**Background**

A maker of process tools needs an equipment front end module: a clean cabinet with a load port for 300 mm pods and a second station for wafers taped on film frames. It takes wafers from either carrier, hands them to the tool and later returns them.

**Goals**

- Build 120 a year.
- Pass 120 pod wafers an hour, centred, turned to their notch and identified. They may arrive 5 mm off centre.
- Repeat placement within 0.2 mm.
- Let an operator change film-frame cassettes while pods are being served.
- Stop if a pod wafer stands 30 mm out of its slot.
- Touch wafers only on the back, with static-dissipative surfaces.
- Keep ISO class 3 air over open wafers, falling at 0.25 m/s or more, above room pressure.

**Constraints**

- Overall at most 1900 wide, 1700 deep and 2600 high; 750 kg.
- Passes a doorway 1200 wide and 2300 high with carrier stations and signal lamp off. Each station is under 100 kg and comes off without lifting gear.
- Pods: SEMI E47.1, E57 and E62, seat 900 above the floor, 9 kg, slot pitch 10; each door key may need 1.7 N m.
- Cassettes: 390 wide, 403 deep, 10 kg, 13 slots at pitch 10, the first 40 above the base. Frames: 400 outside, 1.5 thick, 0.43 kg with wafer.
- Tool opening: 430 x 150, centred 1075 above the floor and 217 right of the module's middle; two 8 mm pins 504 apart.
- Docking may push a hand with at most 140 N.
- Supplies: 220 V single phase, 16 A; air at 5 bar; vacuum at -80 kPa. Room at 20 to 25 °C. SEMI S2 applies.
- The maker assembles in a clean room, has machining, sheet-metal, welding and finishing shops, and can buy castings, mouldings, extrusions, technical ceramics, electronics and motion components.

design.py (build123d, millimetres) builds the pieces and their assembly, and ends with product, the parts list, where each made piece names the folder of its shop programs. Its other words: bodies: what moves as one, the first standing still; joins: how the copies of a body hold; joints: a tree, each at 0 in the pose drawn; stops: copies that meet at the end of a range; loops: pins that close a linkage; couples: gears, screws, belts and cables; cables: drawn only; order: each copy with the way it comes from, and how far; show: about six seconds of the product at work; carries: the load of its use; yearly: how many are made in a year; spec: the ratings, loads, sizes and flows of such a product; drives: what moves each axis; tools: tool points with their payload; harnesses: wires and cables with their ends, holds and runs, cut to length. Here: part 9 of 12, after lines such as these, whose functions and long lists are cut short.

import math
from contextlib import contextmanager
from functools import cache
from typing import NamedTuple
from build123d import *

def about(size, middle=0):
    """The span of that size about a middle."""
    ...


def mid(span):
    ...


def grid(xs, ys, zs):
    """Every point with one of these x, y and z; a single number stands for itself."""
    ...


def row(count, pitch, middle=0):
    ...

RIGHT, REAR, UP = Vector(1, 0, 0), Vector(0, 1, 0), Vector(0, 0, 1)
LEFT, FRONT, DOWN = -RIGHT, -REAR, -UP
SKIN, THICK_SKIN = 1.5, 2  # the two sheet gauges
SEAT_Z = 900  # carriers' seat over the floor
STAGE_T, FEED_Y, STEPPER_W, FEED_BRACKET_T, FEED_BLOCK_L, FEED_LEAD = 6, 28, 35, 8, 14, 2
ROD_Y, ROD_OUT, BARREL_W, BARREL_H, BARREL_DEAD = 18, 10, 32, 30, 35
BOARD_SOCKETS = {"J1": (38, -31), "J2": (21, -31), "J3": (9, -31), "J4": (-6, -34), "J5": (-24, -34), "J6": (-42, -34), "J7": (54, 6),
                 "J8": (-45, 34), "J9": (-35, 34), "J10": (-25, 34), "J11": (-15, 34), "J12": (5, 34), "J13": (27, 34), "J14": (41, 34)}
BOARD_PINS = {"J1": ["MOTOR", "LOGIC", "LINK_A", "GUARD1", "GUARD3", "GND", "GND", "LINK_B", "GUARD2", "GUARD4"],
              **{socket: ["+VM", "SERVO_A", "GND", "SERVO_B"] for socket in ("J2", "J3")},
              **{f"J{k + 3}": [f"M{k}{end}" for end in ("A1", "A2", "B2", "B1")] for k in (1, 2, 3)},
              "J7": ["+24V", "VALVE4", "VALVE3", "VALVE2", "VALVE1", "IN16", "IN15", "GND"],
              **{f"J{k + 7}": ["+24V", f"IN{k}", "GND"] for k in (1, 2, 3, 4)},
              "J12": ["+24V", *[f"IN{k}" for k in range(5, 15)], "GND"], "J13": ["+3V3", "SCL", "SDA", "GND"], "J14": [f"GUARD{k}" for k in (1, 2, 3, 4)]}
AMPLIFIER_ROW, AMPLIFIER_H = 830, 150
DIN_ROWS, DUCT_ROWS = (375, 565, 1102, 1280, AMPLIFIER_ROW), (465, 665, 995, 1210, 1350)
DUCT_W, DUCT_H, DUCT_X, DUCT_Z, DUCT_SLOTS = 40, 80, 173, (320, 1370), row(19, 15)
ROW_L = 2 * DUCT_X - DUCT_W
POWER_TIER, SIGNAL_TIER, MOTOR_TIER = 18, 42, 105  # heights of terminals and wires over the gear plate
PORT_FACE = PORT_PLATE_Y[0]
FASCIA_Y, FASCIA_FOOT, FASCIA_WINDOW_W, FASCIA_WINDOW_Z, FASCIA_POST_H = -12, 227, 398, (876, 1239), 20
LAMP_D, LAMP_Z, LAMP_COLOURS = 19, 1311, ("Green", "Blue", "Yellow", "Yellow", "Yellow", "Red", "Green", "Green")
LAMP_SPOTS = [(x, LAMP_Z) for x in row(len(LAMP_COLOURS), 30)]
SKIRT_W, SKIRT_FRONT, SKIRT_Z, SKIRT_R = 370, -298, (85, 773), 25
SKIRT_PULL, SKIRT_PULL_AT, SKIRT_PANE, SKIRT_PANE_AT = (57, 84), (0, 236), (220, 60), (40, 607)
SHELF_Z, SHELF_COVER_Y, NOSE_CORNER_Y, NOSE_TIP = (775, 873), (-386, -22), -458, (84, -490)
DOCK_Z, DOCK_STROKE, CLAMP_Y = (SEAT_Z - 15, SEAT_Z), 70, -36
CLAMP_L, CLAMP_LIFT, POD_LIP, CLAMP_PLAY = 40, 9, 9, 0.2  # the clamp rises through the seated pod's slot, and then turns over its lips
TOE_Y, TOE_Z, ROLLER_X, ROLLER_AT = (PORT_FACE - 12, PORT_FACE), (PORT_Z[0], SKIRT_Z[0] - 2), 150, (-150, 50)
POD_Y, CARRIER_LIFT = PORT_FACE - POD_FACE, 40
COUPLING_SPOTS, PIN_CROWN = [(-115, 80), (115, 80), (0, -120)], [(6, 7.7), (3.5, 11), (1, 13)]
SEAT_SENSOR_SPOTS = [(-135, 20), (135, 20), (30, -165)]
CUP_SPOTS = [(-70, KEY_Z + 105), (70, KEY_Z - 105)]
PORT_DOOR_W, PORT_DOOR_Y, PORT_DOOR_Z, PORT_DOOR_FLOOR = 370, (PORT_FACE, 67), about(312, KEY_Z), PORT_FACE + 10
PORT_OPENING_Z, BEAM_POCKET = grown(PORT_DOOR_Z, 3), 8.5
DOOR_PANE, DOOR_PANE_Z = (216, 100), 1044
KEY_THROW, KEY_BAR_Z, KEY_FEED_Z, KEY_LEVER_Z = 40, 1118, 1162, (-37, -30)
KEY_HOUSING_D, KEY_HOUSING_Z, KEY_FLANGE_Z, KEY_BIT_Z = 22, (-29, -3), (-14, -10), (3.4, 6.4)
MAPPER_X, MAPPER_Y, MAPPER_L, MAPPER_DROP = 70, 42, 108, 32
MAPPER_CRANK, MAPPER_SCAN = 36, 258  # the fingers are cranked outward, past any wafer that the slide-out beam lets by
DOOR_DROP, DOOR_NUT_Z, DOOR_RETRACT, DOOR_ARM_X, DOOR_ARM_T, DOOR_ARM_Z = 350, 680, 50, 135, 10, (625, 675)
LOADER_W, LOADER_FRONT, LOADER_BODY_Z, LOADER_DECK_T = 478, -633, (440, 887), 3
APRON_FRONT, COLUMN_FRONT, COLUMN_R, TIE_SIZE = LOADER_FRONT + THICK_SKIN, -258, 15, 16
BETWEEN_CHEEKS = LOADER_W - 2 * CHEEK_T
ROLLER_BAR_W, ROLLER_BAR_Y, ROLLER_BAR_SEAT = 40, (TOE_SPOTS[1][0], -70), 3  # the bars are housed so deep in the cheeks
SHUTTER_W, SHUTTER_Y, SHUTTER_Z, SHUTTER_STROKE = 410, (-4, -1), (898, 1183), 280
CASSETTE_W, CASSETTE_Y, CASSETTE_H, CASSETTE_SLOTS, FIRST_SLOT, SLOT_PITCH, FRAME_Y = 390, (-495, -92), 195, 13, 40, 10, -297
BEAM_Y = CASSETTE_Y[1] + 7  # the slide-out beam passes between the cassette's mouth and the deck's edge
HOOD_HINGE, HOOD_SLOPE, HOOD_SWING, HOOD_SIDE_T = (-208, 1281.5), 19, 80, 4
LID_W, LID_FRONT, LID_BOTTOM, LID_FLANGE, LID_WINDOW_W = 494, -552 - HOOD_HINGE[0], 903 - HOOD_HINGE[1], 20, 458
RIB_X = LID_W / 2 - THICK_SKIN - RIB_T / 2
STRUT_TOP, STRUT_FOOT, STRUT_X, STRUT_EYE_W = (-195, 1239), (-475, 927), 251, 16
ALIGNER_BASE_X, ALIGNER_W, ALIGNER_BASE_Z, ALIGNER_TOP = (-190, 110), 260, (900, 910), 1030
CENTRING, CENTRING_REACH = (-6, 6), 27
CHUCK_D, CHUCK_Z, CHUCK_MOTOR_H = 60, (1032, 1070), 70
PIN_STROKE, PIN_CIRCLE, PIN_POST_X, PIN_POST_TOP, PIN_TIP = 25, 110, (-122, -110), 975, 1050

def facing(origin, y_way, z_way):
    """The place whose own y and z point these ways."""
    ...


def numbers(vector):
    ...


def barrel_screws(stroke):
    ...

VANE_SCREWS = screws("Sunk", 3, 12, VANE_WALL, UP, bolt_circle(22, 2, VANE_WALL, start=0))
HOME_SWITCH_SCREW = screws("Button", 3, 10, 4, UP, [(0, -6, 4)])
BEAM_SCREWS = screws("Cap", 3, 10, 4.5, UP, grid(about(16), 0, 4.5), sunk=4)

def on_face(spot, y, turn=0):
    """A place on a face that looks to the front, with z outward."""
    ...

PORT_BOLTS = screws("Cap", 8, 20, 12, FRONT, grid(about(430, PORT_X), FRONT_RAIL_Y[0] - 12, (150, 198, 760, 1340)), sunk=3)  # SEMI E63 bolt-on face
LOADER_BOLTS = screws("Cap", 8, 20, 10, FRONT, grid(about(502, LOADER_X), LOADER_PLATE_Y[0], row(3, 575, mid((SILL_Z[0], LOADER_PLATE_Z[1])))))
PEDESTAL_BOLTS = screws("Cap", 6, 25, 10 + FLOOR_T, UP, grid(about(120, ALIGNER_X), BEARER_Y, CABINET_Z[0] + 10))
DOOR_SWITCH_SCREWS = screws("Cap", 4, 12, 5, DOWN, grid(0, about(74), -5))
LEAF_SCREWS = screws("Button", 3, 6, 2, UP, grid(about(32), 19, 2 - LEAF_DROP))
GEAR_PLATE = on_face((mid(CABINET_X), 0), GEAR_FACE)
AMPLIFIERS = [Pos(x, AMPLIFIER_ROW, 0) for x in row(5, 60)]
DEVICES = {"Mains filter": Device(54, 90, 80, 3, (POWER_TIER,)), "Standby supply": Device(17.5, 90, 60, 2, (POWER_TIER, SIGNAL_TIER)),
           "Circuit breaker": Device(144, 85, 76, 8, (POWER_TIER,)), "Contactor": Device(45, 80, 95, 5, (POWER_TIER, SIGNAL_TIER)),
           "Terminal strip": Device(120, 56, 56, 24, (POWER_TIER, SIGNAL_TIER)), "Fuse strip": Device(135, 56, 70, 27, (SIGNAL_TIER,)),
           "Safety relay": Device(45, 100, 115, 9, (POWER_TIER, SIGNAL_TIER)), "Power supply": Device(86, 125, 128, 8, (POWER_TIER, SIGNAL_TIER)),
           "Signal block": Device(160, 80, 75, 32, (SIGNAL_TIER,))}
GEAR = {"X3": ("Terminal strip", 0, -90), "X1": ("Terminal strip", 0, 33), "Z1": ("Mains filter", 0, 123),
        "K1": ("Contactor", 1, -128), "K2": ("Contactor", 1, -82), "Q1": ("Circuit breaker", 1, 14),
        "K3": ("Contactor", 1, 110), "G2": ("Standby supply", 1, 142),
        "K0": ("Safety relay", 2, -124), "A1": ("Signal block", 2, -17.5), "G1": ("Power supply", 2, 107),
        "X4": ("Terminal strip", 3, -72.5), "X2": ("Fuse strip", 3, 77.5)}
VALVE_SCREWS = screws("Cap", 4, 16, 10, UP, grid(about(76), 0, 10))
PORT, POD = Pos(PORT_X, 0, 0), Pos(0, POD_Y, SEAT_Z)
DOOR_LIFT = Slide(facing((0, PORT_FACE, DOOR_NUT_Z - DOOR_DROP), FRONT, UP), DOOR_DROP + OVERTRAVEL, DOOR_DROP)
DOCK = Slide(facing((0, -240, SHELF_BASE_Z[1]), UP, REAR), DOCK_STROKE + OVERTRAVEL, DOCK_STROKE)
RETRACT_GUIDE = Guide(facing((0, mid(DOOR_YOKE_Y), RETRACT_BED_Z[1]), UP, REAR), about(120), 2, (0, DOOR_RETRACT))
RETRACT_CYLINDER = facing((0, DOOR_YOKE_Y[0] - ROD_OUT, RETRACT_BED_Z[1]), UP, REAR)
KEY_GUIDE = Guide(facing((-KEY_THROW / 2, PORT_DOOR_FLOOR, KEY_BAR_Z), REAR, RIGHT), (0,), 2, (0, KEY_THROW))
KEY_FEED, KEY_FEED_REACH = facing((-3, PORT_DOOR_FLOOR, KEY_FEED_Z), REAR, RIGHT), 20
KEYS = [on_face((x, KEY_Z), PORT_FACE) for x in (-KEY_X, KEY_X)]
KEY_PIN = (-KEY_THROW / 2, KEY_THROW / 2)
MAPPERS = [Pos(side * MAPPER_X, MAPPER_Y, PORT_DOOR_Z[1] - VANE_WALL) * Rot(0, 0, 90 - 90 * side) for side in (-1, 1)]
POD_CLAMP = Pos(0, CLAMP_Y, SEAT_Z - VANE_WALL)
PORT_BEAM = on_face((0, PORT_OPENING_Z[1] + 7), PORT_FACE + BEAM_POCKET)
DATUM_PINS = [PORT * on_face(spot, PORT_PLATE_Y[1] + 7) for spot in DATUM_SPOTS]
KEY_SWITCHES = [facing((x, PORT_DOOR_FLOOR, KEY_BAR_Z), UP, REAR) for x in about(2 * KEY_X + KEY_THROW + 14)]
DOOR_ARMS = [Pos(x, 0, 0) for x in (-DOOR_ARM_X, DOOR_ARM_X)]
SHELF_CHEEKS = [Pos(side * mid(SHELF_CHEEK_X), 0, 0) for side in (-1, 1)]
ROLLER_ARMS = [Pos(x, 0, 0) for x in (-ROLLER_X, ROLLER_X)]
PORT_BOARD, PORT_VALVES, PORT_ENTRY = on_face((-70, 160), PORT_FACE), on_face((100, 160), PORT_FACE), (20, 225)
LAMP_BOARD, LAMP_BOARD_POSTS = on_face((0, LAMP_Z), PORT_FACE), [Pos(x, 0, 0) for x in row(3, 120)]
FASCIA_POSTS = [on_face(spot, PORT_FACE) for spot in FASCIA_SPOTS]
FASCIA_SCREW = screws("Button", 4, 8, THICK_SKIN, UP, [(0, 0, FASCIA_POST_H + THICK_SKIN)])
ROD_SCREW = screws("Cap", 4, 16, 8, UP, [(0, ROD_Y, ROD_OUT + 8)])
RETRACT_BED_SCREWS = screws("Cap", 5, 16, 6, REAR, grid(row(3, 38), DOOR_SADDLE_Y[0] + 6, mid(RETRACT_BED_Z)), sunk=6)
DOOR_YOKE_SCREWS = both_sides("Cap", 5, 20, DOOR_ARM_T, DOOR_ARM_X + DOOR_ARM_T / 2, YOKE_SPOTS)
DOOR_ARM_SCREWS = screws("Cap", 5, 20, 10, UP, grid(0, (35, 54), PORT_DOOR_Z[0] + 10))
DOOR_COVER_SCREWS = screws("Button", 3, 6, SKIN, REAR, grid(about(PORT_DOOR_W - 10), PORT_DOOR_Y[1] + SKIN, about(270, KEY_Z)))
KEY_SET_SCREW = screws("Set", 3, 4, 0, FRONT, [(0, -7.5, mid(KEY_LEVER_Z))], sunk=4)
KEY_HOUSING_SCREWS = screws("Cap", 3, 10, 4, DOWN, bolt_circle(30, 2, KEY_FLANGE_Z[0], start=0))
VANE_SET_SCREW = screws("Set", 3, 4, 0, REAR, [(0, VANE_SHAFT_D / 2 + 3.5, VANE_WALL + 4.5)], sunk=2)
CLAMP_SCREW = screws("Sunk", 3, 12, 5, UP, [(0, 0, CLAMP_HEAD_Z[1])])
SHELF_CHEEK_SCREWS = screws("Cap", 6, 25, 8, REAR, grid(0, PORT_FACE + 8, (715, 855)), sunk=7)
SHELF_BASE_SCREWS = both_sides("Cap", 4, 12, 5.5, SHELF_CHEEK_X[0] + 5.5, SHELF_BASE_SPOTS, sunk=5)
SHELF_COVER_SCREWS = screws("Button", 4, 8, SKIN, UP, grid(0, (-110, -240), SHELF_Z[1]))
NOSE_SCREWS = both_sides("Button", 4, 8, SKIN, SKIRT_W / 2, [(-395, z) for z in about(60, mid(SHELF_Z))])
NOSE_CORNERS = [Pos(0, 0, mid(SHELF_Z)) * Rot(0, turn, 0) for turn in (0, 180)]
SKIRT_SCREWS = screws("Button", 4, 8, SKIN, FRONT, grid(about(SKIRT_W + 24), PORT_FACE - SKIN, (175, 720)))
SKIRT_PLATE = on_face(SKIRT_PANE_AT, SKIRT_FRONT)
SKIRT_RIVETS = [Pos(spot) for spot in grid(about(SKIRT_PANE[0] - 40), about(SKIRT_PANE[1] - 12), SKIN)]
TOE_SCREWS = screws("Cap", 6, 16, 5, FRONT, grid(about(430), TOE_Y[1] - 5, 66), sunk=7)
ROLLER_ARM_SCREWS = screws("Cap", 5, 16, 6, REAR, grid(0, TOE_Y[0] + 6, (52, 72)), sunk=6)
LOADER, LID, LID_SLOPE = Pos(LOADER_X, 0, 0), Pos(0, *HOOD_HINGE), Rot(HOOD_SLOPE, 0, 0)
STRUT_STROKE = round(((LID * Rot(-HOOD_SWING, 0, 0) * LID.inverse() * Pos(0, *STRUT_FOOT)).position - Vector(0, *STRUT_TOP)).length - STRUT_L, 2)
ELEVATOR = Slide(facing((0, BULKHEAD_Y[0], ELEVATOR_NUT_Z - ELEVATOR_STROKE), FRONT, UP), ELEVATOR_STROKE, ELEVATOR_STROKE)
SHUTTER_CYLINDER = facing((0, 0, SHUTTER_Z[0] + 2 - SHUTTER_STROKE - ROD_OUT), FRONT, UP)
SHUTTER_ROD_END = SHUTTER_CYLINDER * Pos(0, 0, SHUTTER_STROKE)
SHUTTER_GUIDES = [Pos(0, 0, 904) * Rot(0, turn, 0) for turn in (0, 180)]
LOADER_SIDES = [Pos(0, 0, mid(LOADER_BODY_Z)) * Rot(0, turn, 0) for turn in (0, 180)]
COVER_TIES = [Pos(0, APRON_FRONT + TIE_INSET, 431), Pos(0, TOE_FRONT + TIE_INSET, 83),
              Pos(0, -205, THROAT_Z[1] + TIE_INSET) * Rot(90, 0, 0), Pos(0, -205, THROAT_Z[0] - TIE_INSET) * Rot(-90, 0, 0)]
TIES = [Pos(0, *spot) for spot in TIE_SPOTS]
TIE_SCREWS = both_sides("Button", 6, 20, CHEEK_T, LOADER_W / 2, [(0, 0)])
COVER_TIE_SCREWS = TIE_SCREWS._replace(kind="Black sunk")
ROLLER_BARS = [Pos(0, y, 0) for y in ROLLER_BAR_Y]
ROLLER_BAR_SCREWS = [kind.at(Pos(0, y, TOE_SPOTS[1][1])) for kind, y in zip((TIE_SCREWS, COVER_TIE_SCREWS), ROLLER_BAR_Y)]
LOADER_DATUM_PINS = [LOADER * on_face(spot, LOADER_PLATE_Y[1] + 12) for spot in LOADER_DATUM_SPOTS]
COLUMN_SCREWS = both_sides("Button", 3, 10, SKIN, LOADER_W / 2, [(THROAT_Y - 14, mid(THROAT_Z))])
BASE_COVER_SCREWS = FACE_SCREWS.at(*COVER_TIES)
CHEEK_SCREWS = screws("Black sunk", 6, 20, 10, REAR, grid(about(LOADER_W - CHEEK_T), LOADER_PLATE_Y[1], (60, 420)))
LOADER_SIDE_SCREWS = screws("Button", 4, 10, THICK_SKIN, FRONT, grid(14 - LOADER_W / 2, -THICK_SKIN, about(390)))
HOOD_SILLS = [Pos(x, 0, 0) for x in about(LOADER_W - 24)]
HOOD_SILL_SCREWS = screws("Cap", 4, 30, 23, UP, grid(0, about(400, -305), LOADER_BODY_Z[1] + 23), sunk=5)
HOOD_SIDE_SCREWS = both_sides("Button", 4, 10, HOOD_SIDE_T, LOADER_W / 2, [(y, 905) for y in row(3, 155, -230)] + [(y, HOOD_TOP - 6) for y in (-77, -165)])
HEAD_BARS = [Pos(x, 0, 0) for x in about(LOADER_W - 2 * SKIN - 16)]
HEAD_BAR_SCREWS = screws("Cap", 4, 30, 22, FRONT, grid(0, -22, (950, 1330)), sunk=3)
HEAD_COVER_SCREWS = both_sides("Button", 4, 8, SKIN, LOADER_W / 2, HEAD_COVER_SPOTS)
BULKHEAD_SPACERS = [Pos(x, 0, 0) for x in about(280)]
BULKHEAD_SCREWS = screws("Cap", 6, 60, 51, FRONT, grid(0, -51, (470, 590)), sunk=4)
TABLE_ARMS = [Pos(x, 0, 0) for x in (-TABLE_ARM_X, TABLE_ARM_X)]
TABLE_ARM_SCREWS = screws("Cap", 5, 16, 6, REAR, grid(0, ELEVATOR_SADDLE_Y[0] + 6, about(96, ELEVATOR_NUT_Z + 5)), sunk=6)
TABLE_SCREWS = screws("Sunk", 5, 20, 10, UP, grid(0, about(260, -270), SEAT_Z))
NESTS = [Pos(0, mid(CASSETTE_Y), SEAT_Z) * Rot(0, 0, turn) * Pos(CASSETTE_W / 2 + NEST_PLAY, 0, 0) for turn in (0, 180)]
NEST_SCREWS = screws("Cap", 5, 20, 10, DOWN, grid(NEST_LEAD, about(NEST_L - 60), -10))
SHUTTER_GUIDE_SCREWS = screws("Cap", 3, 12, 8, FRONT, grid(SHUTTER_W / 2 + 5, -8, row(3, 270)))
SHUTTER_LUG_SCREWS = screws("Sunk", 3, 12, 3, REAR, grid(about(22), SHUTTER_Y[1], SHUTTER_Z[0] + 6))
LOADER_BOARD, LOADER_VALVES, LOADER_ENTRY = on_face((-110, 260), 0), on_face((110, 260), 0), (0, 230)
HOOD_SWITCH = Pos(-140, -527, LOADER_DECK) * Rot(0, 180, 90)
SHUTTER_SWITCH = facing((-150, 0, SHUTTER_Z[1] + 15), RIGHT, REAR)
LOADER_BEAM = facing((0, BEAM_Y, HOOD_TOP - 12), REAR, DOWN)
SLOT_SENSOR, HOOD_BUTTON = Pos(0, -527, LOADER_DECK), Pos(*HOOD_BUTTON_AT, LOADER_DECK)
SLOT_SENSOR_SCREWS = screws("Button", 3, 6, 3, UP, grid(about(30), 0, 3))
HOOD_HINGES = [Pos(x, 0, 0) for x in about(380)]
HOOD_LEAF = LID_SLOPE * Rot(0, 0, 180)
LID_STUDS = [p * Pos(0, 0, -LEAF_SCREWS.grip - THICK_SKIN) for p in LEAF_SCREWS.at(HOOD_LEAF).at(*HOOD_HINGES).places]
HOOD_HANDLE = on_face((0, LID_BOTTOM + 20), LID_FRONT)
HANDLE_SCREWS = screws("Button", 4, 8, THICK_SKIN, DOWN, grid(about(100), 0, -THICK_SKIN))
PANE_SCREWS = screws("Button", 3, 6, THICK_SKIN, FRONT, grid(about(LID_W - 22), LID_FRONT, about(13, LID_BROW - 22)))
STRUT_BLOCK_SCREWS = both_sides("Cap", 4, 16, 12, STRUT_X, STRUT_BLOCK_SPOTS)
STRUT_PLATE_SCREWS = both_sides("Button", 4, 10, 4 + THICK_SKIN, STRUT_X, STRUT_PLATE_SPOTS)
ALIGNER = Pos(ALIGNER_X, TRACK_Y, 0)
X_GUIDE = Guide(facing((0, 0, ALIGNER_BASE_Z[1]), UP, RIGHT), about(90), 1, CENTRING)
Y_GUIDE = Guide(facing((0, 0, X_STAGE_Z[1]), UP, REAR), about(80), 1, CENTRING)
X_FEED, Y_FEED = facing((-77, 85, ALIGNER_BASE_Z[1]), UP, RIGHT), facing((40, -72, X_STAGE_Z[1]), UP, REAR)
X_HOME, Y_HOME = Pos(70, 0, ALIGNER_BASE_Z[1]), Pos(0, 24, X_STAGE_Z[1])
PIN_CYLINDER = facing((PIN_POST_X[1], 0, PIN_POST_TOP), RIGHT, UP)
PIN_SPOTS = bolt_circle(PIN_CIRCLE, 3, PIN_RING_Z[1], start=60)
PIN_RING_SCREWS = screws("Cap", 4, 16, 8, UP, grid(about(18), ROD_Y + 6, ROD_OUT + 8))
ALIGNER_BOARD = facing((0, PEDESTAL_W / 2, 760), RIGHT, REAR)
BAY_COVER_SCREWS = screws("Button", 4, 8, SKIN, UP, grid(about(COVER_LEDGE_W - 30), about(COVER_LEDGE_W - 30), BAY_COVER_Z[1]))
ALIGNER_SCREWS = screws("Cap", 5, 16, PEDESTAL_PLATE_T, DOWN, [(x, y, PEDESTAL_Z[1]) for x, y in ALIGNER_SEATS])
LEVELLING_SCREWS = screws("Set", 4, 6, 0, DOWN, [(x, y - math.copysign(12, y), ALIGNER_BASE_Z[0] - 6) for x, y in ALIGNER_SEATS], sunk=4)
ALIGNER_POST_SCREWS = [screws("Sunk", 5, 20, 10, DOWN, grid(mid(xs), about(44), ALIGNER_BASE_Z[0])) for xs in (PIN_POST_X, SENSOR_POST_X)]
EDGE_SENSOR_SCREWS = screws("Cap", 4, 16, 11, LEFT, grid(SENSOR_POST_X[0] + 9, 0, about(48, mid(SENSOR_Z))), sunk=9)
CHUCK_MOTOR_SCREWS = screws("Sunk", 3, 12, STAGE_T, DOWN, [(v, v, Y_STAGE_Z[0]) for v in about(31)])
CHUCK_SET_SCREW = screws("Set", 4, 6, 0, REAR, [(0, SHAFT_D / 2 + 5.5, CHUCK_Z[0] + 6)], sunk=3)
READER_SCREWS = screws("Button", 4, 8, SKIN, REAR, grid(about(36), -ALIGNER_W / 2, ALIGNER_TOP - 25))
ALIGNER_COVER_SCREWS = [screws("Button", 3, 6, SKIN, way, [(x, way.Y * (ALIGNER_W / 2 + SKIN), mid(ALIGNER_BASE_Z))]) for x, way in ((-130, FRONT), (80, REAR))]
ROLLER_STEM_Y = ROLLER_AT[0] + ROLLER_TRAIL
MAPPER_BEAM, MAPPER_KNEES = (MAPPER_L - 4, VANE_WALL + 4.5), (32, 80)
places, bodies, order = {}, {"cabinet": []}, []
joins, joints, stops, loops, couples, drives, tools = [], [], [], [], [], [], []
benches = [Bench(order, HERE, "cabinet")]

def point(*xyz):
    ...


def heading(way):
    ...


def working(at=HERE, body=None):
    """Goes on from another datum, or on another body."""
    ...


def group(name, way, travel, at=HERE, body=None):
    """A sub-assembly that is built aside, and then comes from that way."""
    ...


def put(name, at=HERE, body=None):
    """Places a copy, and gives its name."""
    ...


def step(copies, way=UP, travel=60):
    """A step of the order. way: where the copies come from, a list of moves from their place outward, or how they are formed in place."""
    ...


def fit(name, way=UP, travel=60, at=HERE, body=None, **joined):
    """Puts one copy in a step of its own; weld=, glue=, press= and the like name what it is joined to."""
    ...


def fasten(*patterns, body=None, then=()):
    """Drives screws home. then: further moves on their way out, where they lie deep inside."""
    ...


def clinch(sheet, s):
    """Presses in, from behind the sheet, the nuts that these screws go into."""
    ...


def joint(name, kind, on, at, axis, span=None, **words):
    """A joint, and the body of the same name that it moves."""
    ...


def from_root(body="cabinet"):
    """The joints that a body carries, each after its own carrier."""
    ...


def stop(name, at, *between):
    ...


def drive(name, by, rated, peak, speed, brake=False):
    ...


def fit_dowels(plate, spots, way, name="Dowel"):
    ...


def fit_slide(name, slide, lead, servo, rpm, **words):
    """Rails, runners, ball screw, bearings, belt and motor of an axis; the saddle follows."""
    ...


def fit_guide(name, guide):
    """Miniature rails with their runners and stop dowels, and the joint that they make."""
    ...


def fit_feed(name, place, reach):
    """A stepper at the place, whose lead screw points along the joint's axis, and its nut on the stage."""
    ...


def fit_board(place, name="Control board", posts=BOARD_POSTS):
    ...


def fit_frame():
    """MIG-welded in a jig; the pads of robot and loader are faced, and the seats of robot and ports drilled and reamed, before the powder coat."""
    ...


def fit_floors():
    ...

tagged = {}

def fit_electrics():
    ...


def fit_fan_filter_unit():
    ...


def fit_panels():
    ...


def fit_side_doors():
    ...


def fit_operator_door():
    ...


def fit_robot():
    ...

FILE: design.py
def fit_cylinder(name, title, place, stroke, out, way=REAR):
    """A block cylinder whose rod is drawn so far out; it drives the joint of that name at 5 bar."""
    with working(place):
        unit = step([put(title + " barrel"), put(title + " rod", Pos(0, 0, out), name)], way)
        fasten(barrel_screws(stroke))
    drive(name, unit, 75, 100, 200)
    return unit


def fit_vane(name, place, head, head_at, axis, **words):
    """A vane actuator under its wall, and the piece that it turns."""
    base = benches[-1].body
    with working(place):
        unit = step([put("Vane case"), put("Vane shaft", body=name)], DOWN, 20)
        fasten(VANE_SCREWS)
        with working(body=name):
            fit(head, UP, 20, head_at)
            fasten(VANE_SET_SCREW)
        joint(name, "hinge", base, (0, 0, 0), axis, (0, 90), **words)
    drive(name, unit, 0.12, 0.12, 180)


def fit_port_door():
    door_body = "door retract"
    with group("port door", REAR, 120, body=door_body):
        shell = fit("Port door")
        fit("Port door pane", FRONT, at=on_face((0, DOOR_PANE_Z), PORT_FACE), glue=shell)
        for spot in CUP_SPOTS:
            with working(on_face(spot, PORT_FACE)):
                fit("Suction cup")
                fit("Door pin")  # with anaerobic thread lock, which also seals it
        joins.extend([dowel, shell, "press"] for dowel in fit_guide("key bar", KEY_GUIDE))
        keys = list(zip(("left key", "right key"), KEYS))
        for name, place in keys:
            with working(place):
                with group(name + " bearings", DOWN, 90):
                    _, rings = step([put("Key housing"), put("Key rings", body=name)])
                    fit("Latch key", body=name, press=rings)
                fasten(KEY_HOUSING_SCREWS)
        step([put("Home switch", p) for p in KEY_SWITCHES], REAR)
        fasten(HOME_SWITCH_SCREW.at(*KEY_SWITCHES))
        fit("Key bar", REAR, body="key bar")
        fasten(KEY_GUIDE.stage_screws(), body="key bar")
        for name, place in keys:
            with working(place):
                with group(name + " lever", DOWN, 60, body=name):
                    lever = fit("Key lever")
                    fit("Dowel", at=Pos(*KEY_PIN, KEY_LEVER_Z[0] - 1), press=lever)
                    fasten(KEY_SET_SCREW)
                joint(name, "hinge", door_body, (0, 0, -7), DOWN)
                loops.append({"between": ["key bar", name], "type": "slot", "at": point(*KEY_PIN, KEY_HOUSING_Z[0] + STAGE_T / 2), "axis": heading(UP), "along": heading(REAR)})
        for side, place, axis in zip(("left", "right"), MAPPERS, (UP, DOWN)):
            finger = Plane((0, 0, MAPPER_BEAM[1]), RIGHT, -axis).location * Pos(0, 0, -MAPPER_BEAM[1])
            fit_vane(side + " mapper", place, "Mapper finger", finger, axis, after={"door retract": DOOR_RETRACT, "door lift": -MAPPER_DROP})
            with working(place, side + " mapper"):
                fit("Mapper head", axis.cross(LEFT), 20, facing((MAPPER_BEAM[0], -axis.Z * MAPPER_CRANK, MAPPER_BEAM[1]), axis.cross(LEFT), UP))
        fit_feed("key bar", KEY_FEED, KEY_FEED_REACH)
    fasten(DOOR_ARM_SCREWS.at(*DOOR_ARMS), body=door_body)


def close_port_door():
    with working(body="door retract"):
        cover = fit("Port door cover", REAR)
        fit("Port door pane", REAR, at=on_face((0, DOOR_PANE_Z), PORT_DOOR_Y[1] + SKIN), glue=cover)
        fasten(DOOR_COVER_SCREWS)


def fit_pod_clamp():
    with working(POD_CLAMP):
        case, piston, rod = step([put("Clamp barrel"), put("Clamp piston", body="clamp lift"), put("Clamp rod", body="pod clamp")], DOWN, 30)
        fasten(VANE_SCREWS)
        fit("Pod clamp", UP, 20, body="pod clamp")
        fasten(CLAMP_SCREW, body="pod clamp")
        joint("clamp lift", "slide", "dock", (0, 0, -18 - CLAMP_LIFT), UP, (0, CLAMP_LIFT))
        joint("pod clamp", "hinge", "clamp lift", (0, 0, -18 - CLAMP_LIFT), UP, (0, 90), after={"clamp lift": CLAMP_LIFT})
    stop("clamp lift", 0, rod, case)
    stop("clamp lift", CLAMP_LIFT, piston, case)
    drive("clamp lift", [case, piston], 40, 42, 20)
    drive("pod clamp", [piston, rod], 0.05, 0.05, 180)


def fit_shelf():
    with group("shelf", FRONT, 100):
        fit("Shelf base")
        fit_slide("dock", DOCK, 16, "Dock servo", 450)
        fit("Left shelf cheek", LEFT, at=SHELF_CHEEKS[0])
        fit("Right shelf cheek", RIGHT, at=SHELF_CHEEKS[1])
        fasten(SHELF_BASE_SCREWS)
        fit("Shelf cover", UP, 120)
        fasten(SHELF_COVER_SCREWS.at(*SHELF_CHEEKS))
        with group("nose", FRONT, 200):
            tip = fit("Nose plate")
            lids = [fit("Nose " + name, REAR, at=Pos(0, 0, z), weld=tip) for name, z in (("top", SHELF_Z[1] - SKIN), ("floor", SHELF_Z[0]))]
            for place, way in zip(NOSE_CORNERS, (RIGHT, LEFT)):
                fit("Nose corner", way, at=place, weld=lids)  # TIG, ground flush
            fit("Access keys", REAR, 220, on_face((0, mid(SHELF_Z)), NOSE_TIP[1] + SKIN), glue=tip)
        fasten(NOSE_SCREWS)
        with group("dock plate", UP, 60, body="dock"):
            plate = fit("Dock plate")
            pins = step([put("Coupling pin", POD * Pos(*spot)) for spot in COUPLING_SPOTS])
            step([put("Seat sensor", POD * Pos(*spot, 4)) for spot in SEAT_SENSOR_SPOTS], DOWN)
            fit_pod_clamp()
        fasten(*DOCK.saddle_screws(), body="dock")
    fasten(SHELF_CHEEK_SCREWS.at(*SHELF_CHEEKS))
    tools.append({"on": plate, "at": point(0, POD_Y, SEAT_Z), "payload_kg": 9})
    return pins


def fit_rollers(spots):
    step([put("Port roller", Pos(spot)) for spot in spots], DOWN, 50)


def fit_port():
    fit_dowels("Front sill-1", DATUM_PINS, FRONT, "Datum pin")
    with group("pod port", FRONT, 200, PORT):
        plate = fit("Port plate")
        fit_dowels(plate, DOOR_LIFT.dowels(), FRONT)
        fit("Beam sensor", FRONT, at=PORT_BEAM)
        fasten(BEAM_SCREWS.at(PORT_BEAM))
        fit("Reflector", FRONT, at=Pos(0, PORT_FACE + 5, PORT_OPENING_Z[0]), glue=plate)
        fit_slide("door lift", DOOR_LIFT, 10, "Port servo", 1500, after={"door retract": DOOR_RETRACT})
        with group("door carriage", FRONT, 100, body="door lift"):
            bed = fit("Retract bed")
            joins.extend([dowel, bed, "press"] for dowel in fit_guide("door retract", RETRACT_GUIDE))
            fit("Door saddle", REAR)
            fasten(RETRACT_BED_SCREWS)
        fasten(*DOOR_LIFT.saddle_screws(), body="door lift")
        with working(body="door lift"):
            fit_cylinder("door retract", "Retract", RETRACT_CYLINDER, DOOR_RETRACT, 0)
        with working(body="door retract"):
            fit("Door yoke")
            fasten(RETRACT_GUIDE.stage_screws(sunk=4), ROD_SCREW.at(RETRACT_CYLINDER))
            step([put("Door arm", p) for p in DOOR_ARMS], REAR, 240)
            fasten(DOOR_YOKE_SCREWS)
        fit_port_door()
        pins = fit_shelf()
        fit_board(PORT_BOARD)
        fit("Valve island", FRONT, at=PORT_VALVES)
        fasten(VALVE_SCREWS.at(PORT_VALVES))
        fit_board(LAMP_BOARD, "Lamp board", LAMP_BOARD_POSTS)
        close_port_door()
        with group("toe", FRONT, 60):
            fit("Toe bar")
            step([put("Roller arm", p) for p in ROLLER_ARMS], FRONT)
            fasten(ROLLER_ARM_SCREWS.at(*ROLLER_ARMS))
            fit_rollers(grid(about(2 * ROLLER_X), ROLLER_STEM_Y, 0))
        fasten(TOE_SCREWS)
        with group("skirt", FRONT, 340):
            skirt = fit("Port skirt")
            fit("Skirt pull", FRONT, at=on_face(SKIRT_PULL_AT, SKIRT_FRONT, 90), snap=skirt)
            fit("Skirt plate", FRONT, at=SKIRT_PLATE)
            step([put("Rivet", SKIRT_PLATE * p) for p in SKIRT_RIVETS], FRONT, 10)
        fasten(SKIRT_SCREWS)
        step([put("Fascia post", p) for p in FASCIA_POSTS], FRONT)
    fasten(PORT_BOLTS)
    with group("fascia", [FRONT * 60, UP * 1200], 0, PORT):
        fascia = fit("Port fascia")
        for colour, spot in zip(LAMP_COLOURS, LAMP_SPOTS):
            fit(colour + " lens", FRONT, at=on_face(spot, FASCIA_Y), snap=fascia)
    fasten(FASCIA_SCREW.at(*FASCIA_POSTS).at(PORT))
    return pins


def set_pod(pins):
    """The pod is set on its pins while the port door stands back. As drawn."""
    with group("pod", [UP * 10, FRONT * 500], 0, PORT * POD, "pod"):
        base, *_ = step([put("Pod " + name) for name in ("base", "shell", "flange", "back plate")])
        pod_door = fit("Pod door", REAR, body="pod door")
    order[-1]["aside"] = {copy: [0, DOOR_RETRACT, 0] for j in from_root("door lift") for copy in bodies[j["moves"]]}
    with working(PORT):
        joint("pod", "slide", "dock", (0, POD_Y, SEAT_Z), UP, (0, CARRIER_LIFT), lifts_off=True, comes_out=True, after={"dock": -DOCK_STROKE})
        joint("pod door", "slide", "door retract", (CUP_SPOTS[0][0], PORT_FACE, CUP_SPOTS[0][1]), REAR, (-DOCK_STROKE, 0), comes_out=True, after={"dock": -DOCK_STROKE})
    stop("pod", 0, base, pins[0])
    stop("pod door", 0, pod_door, "Port door-1")


def fit_loader_base():
    with group("loader base", FRONT, 200):
        fit("Left base cheek")
        bars = step([put("Tie bar", p) for p in COVER_TIES + TIES], RIGHT)
        step([put("Roller bar", p) for p in ROLLER_BARS], RIGHT)
        fit("Right base cheek", RIGHT)
        fasten(TIE_SCREWS.at(*TIES), COVER_TIE_SCREWS.at(*COVER_TIES), *ROLLER_BAR_SCREWS)
        fit_rollers(grid(about(2 * ROLLER_X), ROLLER_BAR_Y, 0))
        fit("Loader apron", FRONT, 480)
        fit("Toe cover", FRONT, 480)
        fasten(BASE_COVER_SCREWS)
        for x in about(BETWEEN_CHEEKS - 18):
            fit("Toe bumper", DOWN, at=COVER_TIES[1] * Pos(x, 0, -TIE_SIZE / 2), glue=bars[1])
    fasten(CHEEK_SCREWS)


def fit_elevator():
    step([put("Bulkhead spacer", p) for p in BULKHEAD_SPACERS], FRONT)
    with group("elevator", FRONT, 100):
        fit("Bulkhead")
        fit_slide("elevator", ELEVATOR, 5, "Port servo", 1500)
        with group("table carriage", FRONT, 60, body="elevator"):
            fit("Elevator saddle")
            step([put("Table arm", p) for p in TABLE_ARMS], FRONT)
            fasten(TABLE_ARM_SCREWS.at(*TABLE_ARMS))
            table = fit("Cassette table")
            fasten(TABLE_SCREWS.at(*TABLE_ARMS))
            step([put("Nest block", p) for p in NESTS])
            fasten(NEST_SCREWS.at(*NESTS))
            fit("Reflector", at=Pos(0, BEAM_Y, SEAT_Z), glue=table)
            fit("Seat sensor", DOWN, 20, Pos(0, FRAME_Y, SEAT_Z))
        fasten(*ELEVATOR.saddle_screws(), body="elevator")
    fasten(BULKHEAD_SCREWS.at(*BULKHEAD_SPACERS))
    tools.append({"on": table, "at": point(0, FRAME_Y, SEAT_Z), "payload_kg": 10})


def fit_shutter():
    step([put("Shutter guide", p) for p in SHUTTER_GUIDES], FRONT)
    fasten(SHUTTER_GUIDE_SCREWS.at(*SHUTTER_GUIDES))
    unit = fit_cylinder("shutter", "Shutter", SHUTTER_CYLINDER, SHUTTER_STROKE, SHUTTER_STROKE)
    with group("shutter", UP, 320, body="shutter"):
        blade = fit("Shutter")
        fit("Switch magnet", FRONT, at=Pos(SHUTTER_SWITCH.position.X, SHUTTER_Y[0], SHUTTER_Z[1] - 12) * Rot(0, 0, 180), glue=blade)
        fit("Shutter lug", FRONT)
        fasten(SHUTTER_LUG_SCREWS)
    fasten(ROD_SCREW.at(SHUTTER_ROD_END), body="shutter")
    fit("Door switch", FRONT, at=SHUTTER_SWITCH)
    fasten(DOOR_SWITCH_SCREWS.at(SHUTTER_SWITCH))
    joint("shutter", "slide", "cabinet", (0, -ROD_Y, SHUTTER_Z[0]), UP, (-SHUTTER_STROKE, 0))
    for at in (-SHUTTER_STROKE, 0):
        stop("shutter", at, *unit)

def fit_hood(deck):
    with group("hood frame", UP, 60):
        fit("Hood top")
        fit("Hood beam sensor", DOWN, at=LOADER_BEAM)
        fasten(BEAM_SCREWS.at(LOADER_BEAM))
        for way, sill in zip((LEFT, RIGHT), HOOD_SILLS):
            side = fit("Hood side", way, at=Pos(way * (LOADER_W - HOOD_SIDE_T) / 2))
            fit("Hood side pane", -way, at=Pos(way * (LOADER_W / 2 - HOOD_SIDE_T - 1.5)), glue=side)  # acrylic foam tape, as on the lid
            fit("Hood sill", -way, at=sill)
            fit("Strut block", way, at=Pos(way * (STRUT_X - 6)))
        fasten(HOOD_SIDE_SCREWS, STRUT_BLOCK_SCREWS)
    fasten(HOOD_SILL_SCREWS.at(*HOOD_SILLS))
    seal = fit("Lid seal", glue=deck)
    with group("lid", [(FRONT + UP) * 60], 0, LID, "hood"):
        lid = fit("Hood lid")
        for way in (LEFT, RIGHT):
            fit("Lid rib", -way, at=Pos(way * RIB_X), weld=lid)  # TIG stitches along the flange's edge, and all round the corner
        outward = LID_SLOPE.z_axis.direction
        for p in LID_STUDS:
            fit("Clinch stud", -outward, 12, p, press=lid)
        fit("Lid top pane", DOWN, 30, LID_SLOPE, glue=lid)
        fit("Lid front pane", REAR, 30, glue=lid)
        fit("Hood handle", FRONT, at=HOOD_HANDLE)
        fit("Lock armature", REAR, at=Pos(HOOD_SWITCH.position.X, LID_FRONT + THICK_SKIN, LID_BOTTOM + 12), glue=lid)
        fasten(PANE_SCREWS, HANDLE_SCREWS.at(HOOD_HANDLE))
        for p in HOOD_HINGES:
            friction = step([put("Fixed leaf", p, "cabinet"), put("Moving leaf", p * HOOD_LEAF)], outward)
        step([put("Stud nut", p * Pos(0, 0, THICK_SKIN + LEAF_SCREWS.grip)) for p in LID_STUDS], outward, 10)
    fasten(LEAF_SCREWS.at(*HOOD_HINGES).at(LID))
    joint("hood", "hinge", "cabinet", (0, *HOOD_HINGE), LEFT, (0, HOOD_SWING), holds_by=friction)
    stop("hood", 0, lid, seal)
    along = (Vector(0, *STRUT_FOOT) - Vector(0, *STRUT_TOP)).normalized()
    for side, way in (("left", LEFT), ("right", RIGHT)):
        rod, tube, x = side + " strut", side + " strut tube", way.X * (STRUT_X + STRUT_EYE_W / 2)
        fit("Strut plate", way, at=Pos(way * (STRUT_X - 2)), body="hood")
        place = Plane((x, *STRUT_TOP), x_dir=RIGHT, z_dir=along).location
        unit = step([put("Strut rod", place, rod), put("Strut tube", place, tube)], way)
        step([put("Strut pin", facing((way.X * STRUT_X, *spot), UP, way), body) for spot, body in ((STRUT_TOP, "cabinet"), (STRUT_FOOT, "hood"))], way)
        joint(rod, "hinge", "cabinet", (x, *STRUT_TOP), LEFT)
        joint(tube, "slide", rod, (x, *STRUT_FOOT), along, (0, STRUT_STROKE))
        stop(tube, STRUT_STROKE, *unit)
        loops.append({"between": [tube, "hood"], "at": point(x, *STRUT_FOOT), "axis": heading(RIGHT)})
    fasten(STRUT_PLATE_SCREWS, body="hood")
    stop("hood", HOOD_SWING, *unit)


def fit_loader():
    fit_dowels("Cross pad-1", LOADER_DATUM_PINS, FRONT, "Datum pin")
    with group("loader", FRONT, 100, LOADER):
        fit("Loader plate")
        fit_shutter()
        fit_elevator()
        fit_board(LOADER_BOARD)
        fit("Valve island", FRONT, at=LOADER_VALVES)
        fasten(VALVE_SCREWS.at(LOADER_VALVES))
        fit_loader_base()
        with group("loader body", FRONT, 660):
            front = fit("Loader front")
            sides = [fit("Loader side", REAR, at=place, weld=front) for place in LOADER_SIDES]  # spot welds
            for side, sill in zip(sides, HOOD_SILLS):
                clinch(side, HOOD_SILL_SCREWS.at(sill))
        for place, inward in zip(LOADER_SIDES, (RIGHT, LEFT)):
            fasten(LOADER_SIDE_SCREWS.at(place), then=[FRONT * 10, inward * 20, UP * 600])
        deck = fit("Loader deck", [UP * 30, FRONT * 660])
        step([put("Hood lock", HOOD_SWITCH), put("Slot sensor", SLOT_SENSOR)])
        fasten(DOOR_SWITCH_SCREWS.at(HOOD_SWITCH), SLOT_SENSOR_SCREWS.at(SLOT_SENSOR))
        fit("Hood button", at=HOOD_BUTTON, snap=deck)
        step([put("Head bar", p) for p in HEAD_BARS], FRONT)
        fasten(HEAD_BAR_SCREWS.at(*HEAD_BARS))
        fit("Head cover", UP, 540)
        fasten(HEAD_COVER_SCREWS)
        with working(Pos(0, 0, SEAT_Z), "cassette"):
            cassette, *_ = step([put("Frame cassette"), put("Film frame", Pos(0, FRAME_Y, FIRST_SLOT))])
            joint("cassette", "slide", "elevator", (-CASSETTE_W / 2, FRAME_Y, 0), UP, (0, CARRIER_LIFT), lifts_off=True, comes_out=True, after={"hood": HOOD_SWING})
            stop("cassette", 0, cassette, "Cassette table-1")
        fit_hood(deck)
    fasten(LOADER_BOLTS)
    with working(LOADER):
        fit("Column cover", FRONT, 480)
        fasten(COLUMN_SCREWS)


def fit_pedestal():
    with working(ALIGNER):
        with group("pedestal", [UP * 260, RIGHT * 600, REAR * 700], 0):
            tube = fit("Pedestal")
            fit("Cover ledge", UP, 600, weld=tube)  # from below
            fit("Pedestal foot", DOWN, weld=tube)  # MIG
            fit("Pedestal head", UP, weld=tube)
            fit("Bay cover", [UP * 25, RIGHT * 300])
            fit("Bay lid", LEFT, 300)
            fasten(BAY_COVER_SCREWS)
        fasten(PEDESTAL_BOLTS.seen_from(ALIGNER), then=[UP * 40, RIGHT * 500, REAR * 600])


def fit_aligner():
    with working(ALIGNER):
        fit_board(ALIGNER_BOARD)
        with group("aligner", [UP * 10, REAR * 600], 0):
            base = fit("Aligner base")
            for name, on, guide, home, stage in (("aligner x", "cabinet", X_GUIDE, X_HOME, "Lower stage"), ("aligner y", "aligner x", Y_GUIDE, Y_HOME, "Upper stage")):
                with working(body=on):
                    joins.extend([dowel, base, "press"] for dowel in fit_guide(name, guide))
                    fit("Home switch", at=home)
                    fasten(HOME_SWITCH_SCREW.at(home))
                    with group(name + " stage", UP, 60, body=name):
                        base = fit(stage)
                        if guide is Y_GUIDE:
                            motor = step([put("Chuck motor case"), put("Chuck motor shaft", body="chuck")])
                            fasten(CHUCK_MOTOR_SCREWS)
                    fasten(guide.stage_screws(), body=name)
            with working(body="aligner x"):
                fit_feed("aligner y", Y_FEED, CENTRING_REACH)
            fit_feed("aligner x", X_FEED, CENTRING_REACH)
            with group("pin lifter", UP, 160):
                fit("Pin post")
                lifter = fit_cylinder("lift pins", "Pin", PIN_CYLINDER, PIN_STROKE, 0)
                with working(body="lift pins"):
                    fit("Pin ring")
                    fasten(PIN_RING_SCREWS.at(PIN_CYLINDER))
                    step([put("Lift pin", Pos(spot)) for spot in PIN_SPOTS])
            fit("Sensor post")
            fasten(*ALIGNER_POST_SCREWS)
        fasten(LEVELLING_SCREWS, ALIGNER_SCREWS)
        with group("aligner cover", UP, 160):
            fit("Aligner cover")
            fit("Wafer reader", FRONT)
            fasten(READER_SCREWS)
        fasten(*ALIGNER_COVER_SCREWS)
        chuck = fit("Aligner chuck", body="chuck")
        fasten(CHUCK_SET_SCREW, body="chuck")
        fit("Edge sensor")
        fasten(EDGE_SENSOR_SCREWS, then=[UP * 90, RIGHT * 100, REAR * 500])
        joint("chuck", "hinge", "aligner y", (0, 0, ALIGNER_TOP), UP)
        joint("lift pins", "slide", "cabinet", (PIN_POST_X[1] + ROD_Y, 0, PIN_POST_TOP), UP, (0, PIN_STROKE))
        tools.append({"on": chuck, "at": point(0, 0, CHUCK_Z[1]), "payload_kg": 0.3})
    drive("chuck", motor, 0.3, 0.45, 720)
    for at in (0, PIN_STROKE):
        stop("lift pins", at, *lifter)


fit_frame()
fit_floors()
fit_operator_door()
fit_electrics()
fit_side_doors()
fit_pedestal()
fit_robot()
fit_aligner()
fit_fan_filter_unit()
coupling_pins = fit_port()
fit_loader()
fit_panels()
set_pod(coupling_pins)


# ==================== Wiring and hoses ====================

harnesses, tie_places = [], {}
CORE_COLOURS = ("brown", "white", "green", "yellow", "grey", "pink", "red", "black", "violet", "orange")
EASY_RADIUS, WIRE_AMPS = 80, 0.1  # a free cable's bends; a signal's current
SPRINGY_KINDS, PLUG_LENGTHS = ("hose", "robot", "flex"), {"M17": 52, "M12": 40, "M8": 30, "pluggable": 10, "board": 8}
LOOSE_HOUSINGS = ("J7", "J9", "J10", "J11", "J12", "J14")  # sensors' leads are threaded before their contacts go into these


def way(*points):
    return [tuple(point(*p)) for p in points]


def wire_colour(net, other):
    return "green-yellow" if net == "PE" else "blue" if net == "GND" or net[0] == "N" else other


def corners(spots):
    """The spots without those that lie in line."""
    return [spots[0], *[b for a, b, c in zip(spots, spots[1:], spots[2:]) if math.dist(a, b) + math.dist(b, c) > math.dist(a, c) + 0.01], spots[-1]]


def length_of(spots):
    return sum(math.dist(a, b) for a, b in zip(spots, spots[1:]))


def eased(spots):
    """The line of a springy cable that cuts these corners: each becomes the start, the middle and the end of an arc."""
    legs = [Vector(b) - Vector(a) for a, b in zip(spots, spots[1:])]
    room, found = [leg.length * (0.95 if k in (0, len(legs) - 1) else 0.48) for k, leg in enumerate(legs)], [spots[0]]
    for k, corner in enumerate(map(Vector, spots[1:-1])):
        before, after = legs[k].normalized(), legs[k + 1].normalized()
        half = math.radians(before.get_angle(after)) / 2
        reach = min(EASY_RADIUS * math.tan(half), *room[k:k + 2])
        arc = (corner - before * reach, corner + (after - before).normalized() * reach * math.tan(half / 2), corner + after * reach)
        found += [tuple(round(v, 1) for v in spot) for spot in arc]
    return [*found, spots[-1]]


def duct_at(spot):
    x, y, z = (GEAR_PLATE.inverse() * Pos(spot)).position
    across = [f"Wiring duct-{k}" for k, v in enumerate(DUCT_ROWS, 1) if abs(y - v) < DUCT_W / 2 and abs(x) < ROW_L / 2]
    upright = [name for name, u in (("Signal duct-1", -DUCT_X), ("Mains duct-1", DUCT_X)) if abs(x - u) < DUCT_W / 2 and DUCT_Z[0] <= y <= DUCT_Z[1]]
    return across + upright if 0 < z < DUCT_H else []


def duct_of(spots):
    """The duct in which most of a way lies, if there is one."""
    shares = {}
    for a, b in zip(spots, spots[1:]):
        for share in row(10, 0.1, 0.5):
            for duct in duct_at(Vector(a) + (Vector(b) - Vector(a)) * share):
                shares[duct] = shares.get(duct, 0) + math.dist(a, b) / 10
    return next((duct for duct, length in shares.items() if length > 0.7 * length_of(spots)), None)


class Harness:
    """A tree of runs. Each way that is added starts from the nearest stretch of those before it.
    Wires and thin cables are dressed by hand along their points, and tied; a springy cable or hose finds its own line between its holds."""

    def __init__(self, name, after, cover=None, springy=False, breakout=26, root=None):
        """cover: of the loops. breakout: a branch leaves its bundle so far before it turns off. root: the end that the tree grows from, if not the first cable's."""
        self.words = {"name": name, "after": after, "ends": {}, "holds": {}, "runs": [], "wires": [], "cables": []}
        self.cover, self.springy, self.breakout, self.root, self.chained = cover, springy, breakout, root, None
        self.links, self.names, self.nets, self.taken, self.loops = {}, {}, {}, set(), {}

    def __enter__(self):
        return self

    def __exit__(self, *error):
        source = self.root or [*[cable["from"] for cable in self.words["cables"]], *self.nets][0]
        root = next(spot for spot, name in self.names.items() if name == source)
        self.follow([root], self.links[root][0])
        harnesses.append(self.words)

    def link(self, a, b):
        self.links.setdefault(a, []).append(b)
        self.links.setdefault(b, []).append(a)

    def lay(self, *spots):
        def foot(a, b):
            share = sum((p - u) * (v - u) for p, u, v in zip(spots[0], a, b)) / math.dist(a, b) ** 2
            return tuple(numbers(u + (v - u) * min(max(share, 0.0), 1.0) for u, v in zip(a, b)))

        if self.links:
            a, b = min(((a, b) for a in self.links for b in self.links[a]), key=lambda ends: math.dist(foot(*ends), spots[0]))
            fork = next((end for end in (a, b) if math.dist(end, foot(a, b)) < 1), foot(a, b))
            fork = self.links[fork][0] if self.names.get(fork) in self.nets else fork
            if fork not in (a, b):
                for one, other in ((a, b), (b, a)):
                    self.links[one].remove(other)
                    self.link(one, fork)
            spots = (fork, *spots[math.dist(fork, spots[0]) < 5:])
        for a, b in zip(spots, spots[1:]):
            self.link(a, b)

    def end(self, name, on, by, nets, *spots, **words):
        """A plug, lead or row of terminals at the last of the spots; it comes out toward the one before."""
        self.lay(*spots)
        self.names[spots[-1]], self.nets[name] = name, nets.split()
        out = (Vector(self.links[spots[-1]][0]) - Vector(spots[-1])).normalized()
        self.words["ends"][name] = {**({"on": on} if on else {}), "by": by, "at": list(spots[-1]), "out": numbers(out), **words}
        return name

    def socket(self, board, reference, height, *spots):
        """A plug on a control board, whose wires rise to that height."""
        with working(benches[-1].datum.inverse() * places["Control board"][board - 1] * Pos(*BOARD_SOCKETS[reference])):
            self.end(reference, None, None, " ".join(BOARD_PINS[reference]), *spots, *way((0, 0, height), (0, 0, 19)))
        self.words["ends"][reference] = {"board": f"Control board-{board}", "ref": reference, "keyed": "label", "fitted_in_place": reference in LOOSE_HOUSINGS}
        return reference

    def hold(self, spot, along, **words):
        name = self.names[spot] = f"h{len(self.words['holds']) + 1}"
        self.words["holds"][name] = {**words, "at": list(spot), "along": numbers(along)}
        return spot

    def ties(self, copy, along, out, lift, *seats, taped=False, **words):
        """Cable ties through slots in a face that looks toward out, or on adhesive mounts; the bundle's middle is lifted off it."""
        name, number = copy.rsplit("-", 1)
        if not taped:
            tie_places.setdefault(name, []).extend(places[name][int(number) - 1].inverse() * benches[-1].datum * Plane(seat, along, out).location for seat in seats)
        words.update({"by": "tape", "on": copy} if taped else {"tie": copy})
        return [self.hold(tuple(point(*(Vector(seat) + out * lift))), heading(along), **words) for seat in seats]

    def loop(self, length, *spots):
        """A free length between two holds, which crosses a joint."""
        self.loops[spots[0]] = length
        return spots

    def chain(self, length, *spots):
        """A loop that lies in an energy chain."""
        self.chained = spots[0]
        return self.loop(length, *spots)

    def beyond(self, spot, before):
        """The ends that lie this way."""
        own = {self.names[spot]} if self.names.get(spot) in self.nets else set()
        return own.union(*[self.beyond(other, spot) for other in self.links[spot] if other != before])

    def follow(self, trail, spot, before=None):
        """Writes the runs from here to the ends, with a breakout before each fork."""
        before = before or trail[-1]
        branches, ends = [other for other in self.links[spot] if other != before and self.beyond(other, spot)], self.beyond(spot, before)
        if spot in self.names:
            self.run(ends, *trail, spot)
            trail = []
        elif len(branches) > 1:
            bends = corners([*trail, spot])
            roomy = [k for k in range(1, len(bends)) if math.dist(bends[k - 1], bends[k]) >= 2 * self.breakout]
            k = max(roomy, default=len(bends) - 1 if self.names[trail[0]] in self.nets else 0)
            if k:
                leg = Vector(bends[k]) - Vector(bends[k - 1])
                breakout = self.hold(tuple(numbers(Vector(bends[k]) - leg.normalized() * min(self.breakout, leg.length / 2))), leg.normalized())
                self.run(ends, *bends[:k], breakout)
                trail = [breakout, *bends[k:-1]]
        for other in branches:
            self.follow([*trail, spot], other, spot)

    def behind(self, spot):
        """Where a run's free length starts: at a hold, or behind a plug."""
        end = self.words["ends"].get(self.names[spot], {"by": "hold"})
        out = Vector(self.links[spot][0]) - Vector(spot) if spot in self.links else UP
        return tuple(Vector(spot) + out.normalized() * PLUG_LENGTHS.get(end.get("by", "board").split()[0], 0))

    def run(self, ends, *spots):
        first, *bends, last = corners(spots)
        kinds = [cable["kind"] for cable in self.words["cables"] if (cable["from"] in ends) != (cable["to"] in ends)]
        length, duct = max(self.loops.get(spot, 0) for spot in spots), duct_of(spots)
        if self.chained in spots:
            how, bends = {"chain": True}, []
        elif length or not duct and (self.springy or any(word in kind for kind in kinds for word in SPRINGY_KINDS)):
            cover = self.cover if length else "ties" if len(kinds) > 1 and length_of(spots) > 200 else None
            how, free = {"cover": cover} if cover else {}, eased([self.behind(first), *bends, self.behind(last)])
            length, bends = length or math.ceil(length_of(free) + 0.2 + 0.8 * len(bends)), free[1:-1]
        else:
            how = {"dressed": True, **({"in": duct} if duct else {"cover": "ties"} if length_of(spots) > 300 else {})}
        self.words["runs"].append({"via": [self.names[first], length, *map(list, bends), self.names[last]], **how})

    def pin(self, end, net):
        """The end's next free pin on that net; the wires of a daisy chain share one, in a twin ferrule."""
        pins = [(end, str(k)) for k, own in enumerate(self.nets[end], 1) if own == net]
        chosen = next((pin for pin in pins if pin not in self.taken), pins[0])
        self.taken.add(chosen)
        return chosen[1]

    def shared(self, a, b, only):
        return only.split() or [net for net in dict.fromkeys(self.nets[a]) if net in self.nets[b]]

    def wires(self, size, *ends, amps=WIRE_AMPS, only=""):
        """Single wires from end to end, for the nets that they share."""
        gauge, colour = size.rsplit(" ", 1)
        for a, b in zip(ends, ends[1:]):
            self.words["wires"] += [[net, f"{a}.{self.pin(a, net)}", f"{b}.{self.pin(b, net)}", f"{gauge} {wire_colour(net, colour)}", 0 if net == "PE" else amps]
                                    for net in self.shared(a, b, only)]

    def cable(self, kind, a, b, amps=WIRE_AMPS, names=None, **words):
        """A cable with a core for each net that its ends share; without nets it is ready-made, or a hose. names: what the first end calls a net of the second."""
        pairs = [(own, net) for net in self.nets[b] if (own := (names or {}).get(net, net)) in self.nets[a] and net != "-"]
        cores = [[net if own == net else f"{own}>{net}", self.pin(a, own), self.pin(b, net), wire_colour(net, colour),
                  0 if net == "PE" else amps if k == 0 or wire_colour(net, "") else WIRE_AMPS] for k, ((own, net), colour) in enumerate(zip(pairs, CORE_COLOURS))]
        self.words["cables"].append({"kind": kind, "from": a, "to": b, **({"cores": cores} if cores else {}), **words})


def line(name, after, kind, d, first, last, spots):
    """A ready-made cable or a hose between two ends (copy, by). spots: its way, or a function of the harness that gives it."""
    with Harness(name, after, springy="hose" in kind) as h:
        spots = spots(h) if callable(spots) else spots
        h.cable(kind, h.end("a", *first, "", spots[1], spots[0]), h.end("b", *last, "", *spots[1:]), d=d)


def into_duct(x, y, z, side, tier):
    """The way from a duct on the gear plate, through its nearest slot, to a face that looks up (1) or down (-1)."""
    duct, slot = min((v for v in DUCT_ROWS if (v - y) * side > 0), key=lambda v: abs(v - y)), min(DUCT_SLOTS, key=lambda v: abs(v - x))
    wall = duct - side * (DUCT_W / 2 + 2)
    return way((slot, duct, tier), (slot, wall, tier), (x, y + 0.4 * (wall - y), z), (x, y, z))


def terminals(h, tag, side, first, nets, tier=SIGNAL_TIER, loose=0, lane=None):
    """A row of a device's terminals from that pole on. The wires come from the duct, where they lie at the height of lane, or loose from so far off."""
    (name, rail, middle), count = GEAR[tag], len(nets.split())
    device = DEVICES[name]
    x, y = middle + mid((device.pole_xs()[first], device.pole_xs()[first + count - 1])), DIN_ROWS[rail] + side * device.height / 2
    label = f"{tag} {'top' if side > 0 else 'foot'} {first + 1}{'a' if tier == POWER_TIER else 'b'}"
    with working(GEAR_PLATE):
        spots = way((x, y + side * loose, tier), (x, y, tier)) if loose else into_duct(x, y, tier, side, lane or tier)
        return h.end(label, tagged[tag], "ferrule", nets, *spots, row=heading(RIGHT), pitch=device.width / device.poles)


def module_ways(h, module, side, part=slice(0, None), **words):
    """A module's ways on the strip X3, or some of them. Each way feeds through, so both its faces are read from one list."""
    first, tier, nets = MODULE_WAYS[module]
    return terminals(h, "X3", side, first + part.start, " ".join(nets.split()[part]), tier, **words)


def amplifier_plugs(h, name, by, nets, side, x, z, tier):
    with working(GEAR_PLATE):
        return [h.end(f"T{k} {name}", f"Servo amplifier-{k}", by, nets, *into_duct(p.position.X + x, AMPLIFIER_ROW + side * AMPLIFIER_H / 2, z, side, tier), row=heading(RIGHT))
                for k, p in enumerate(AMPLIFIERS, 1)]


def lay_ducts(h, side, tier):
    with working(GEAR_PLATE):
        h.lay(*way(*grid(side * DUCT_X, DUCT_Z, tier)))
        for y in DUCT_ROWS:
            h.lay(*way((side * DUCT_X, y, tier), (-side * ROW_L / 2, y, tier)))
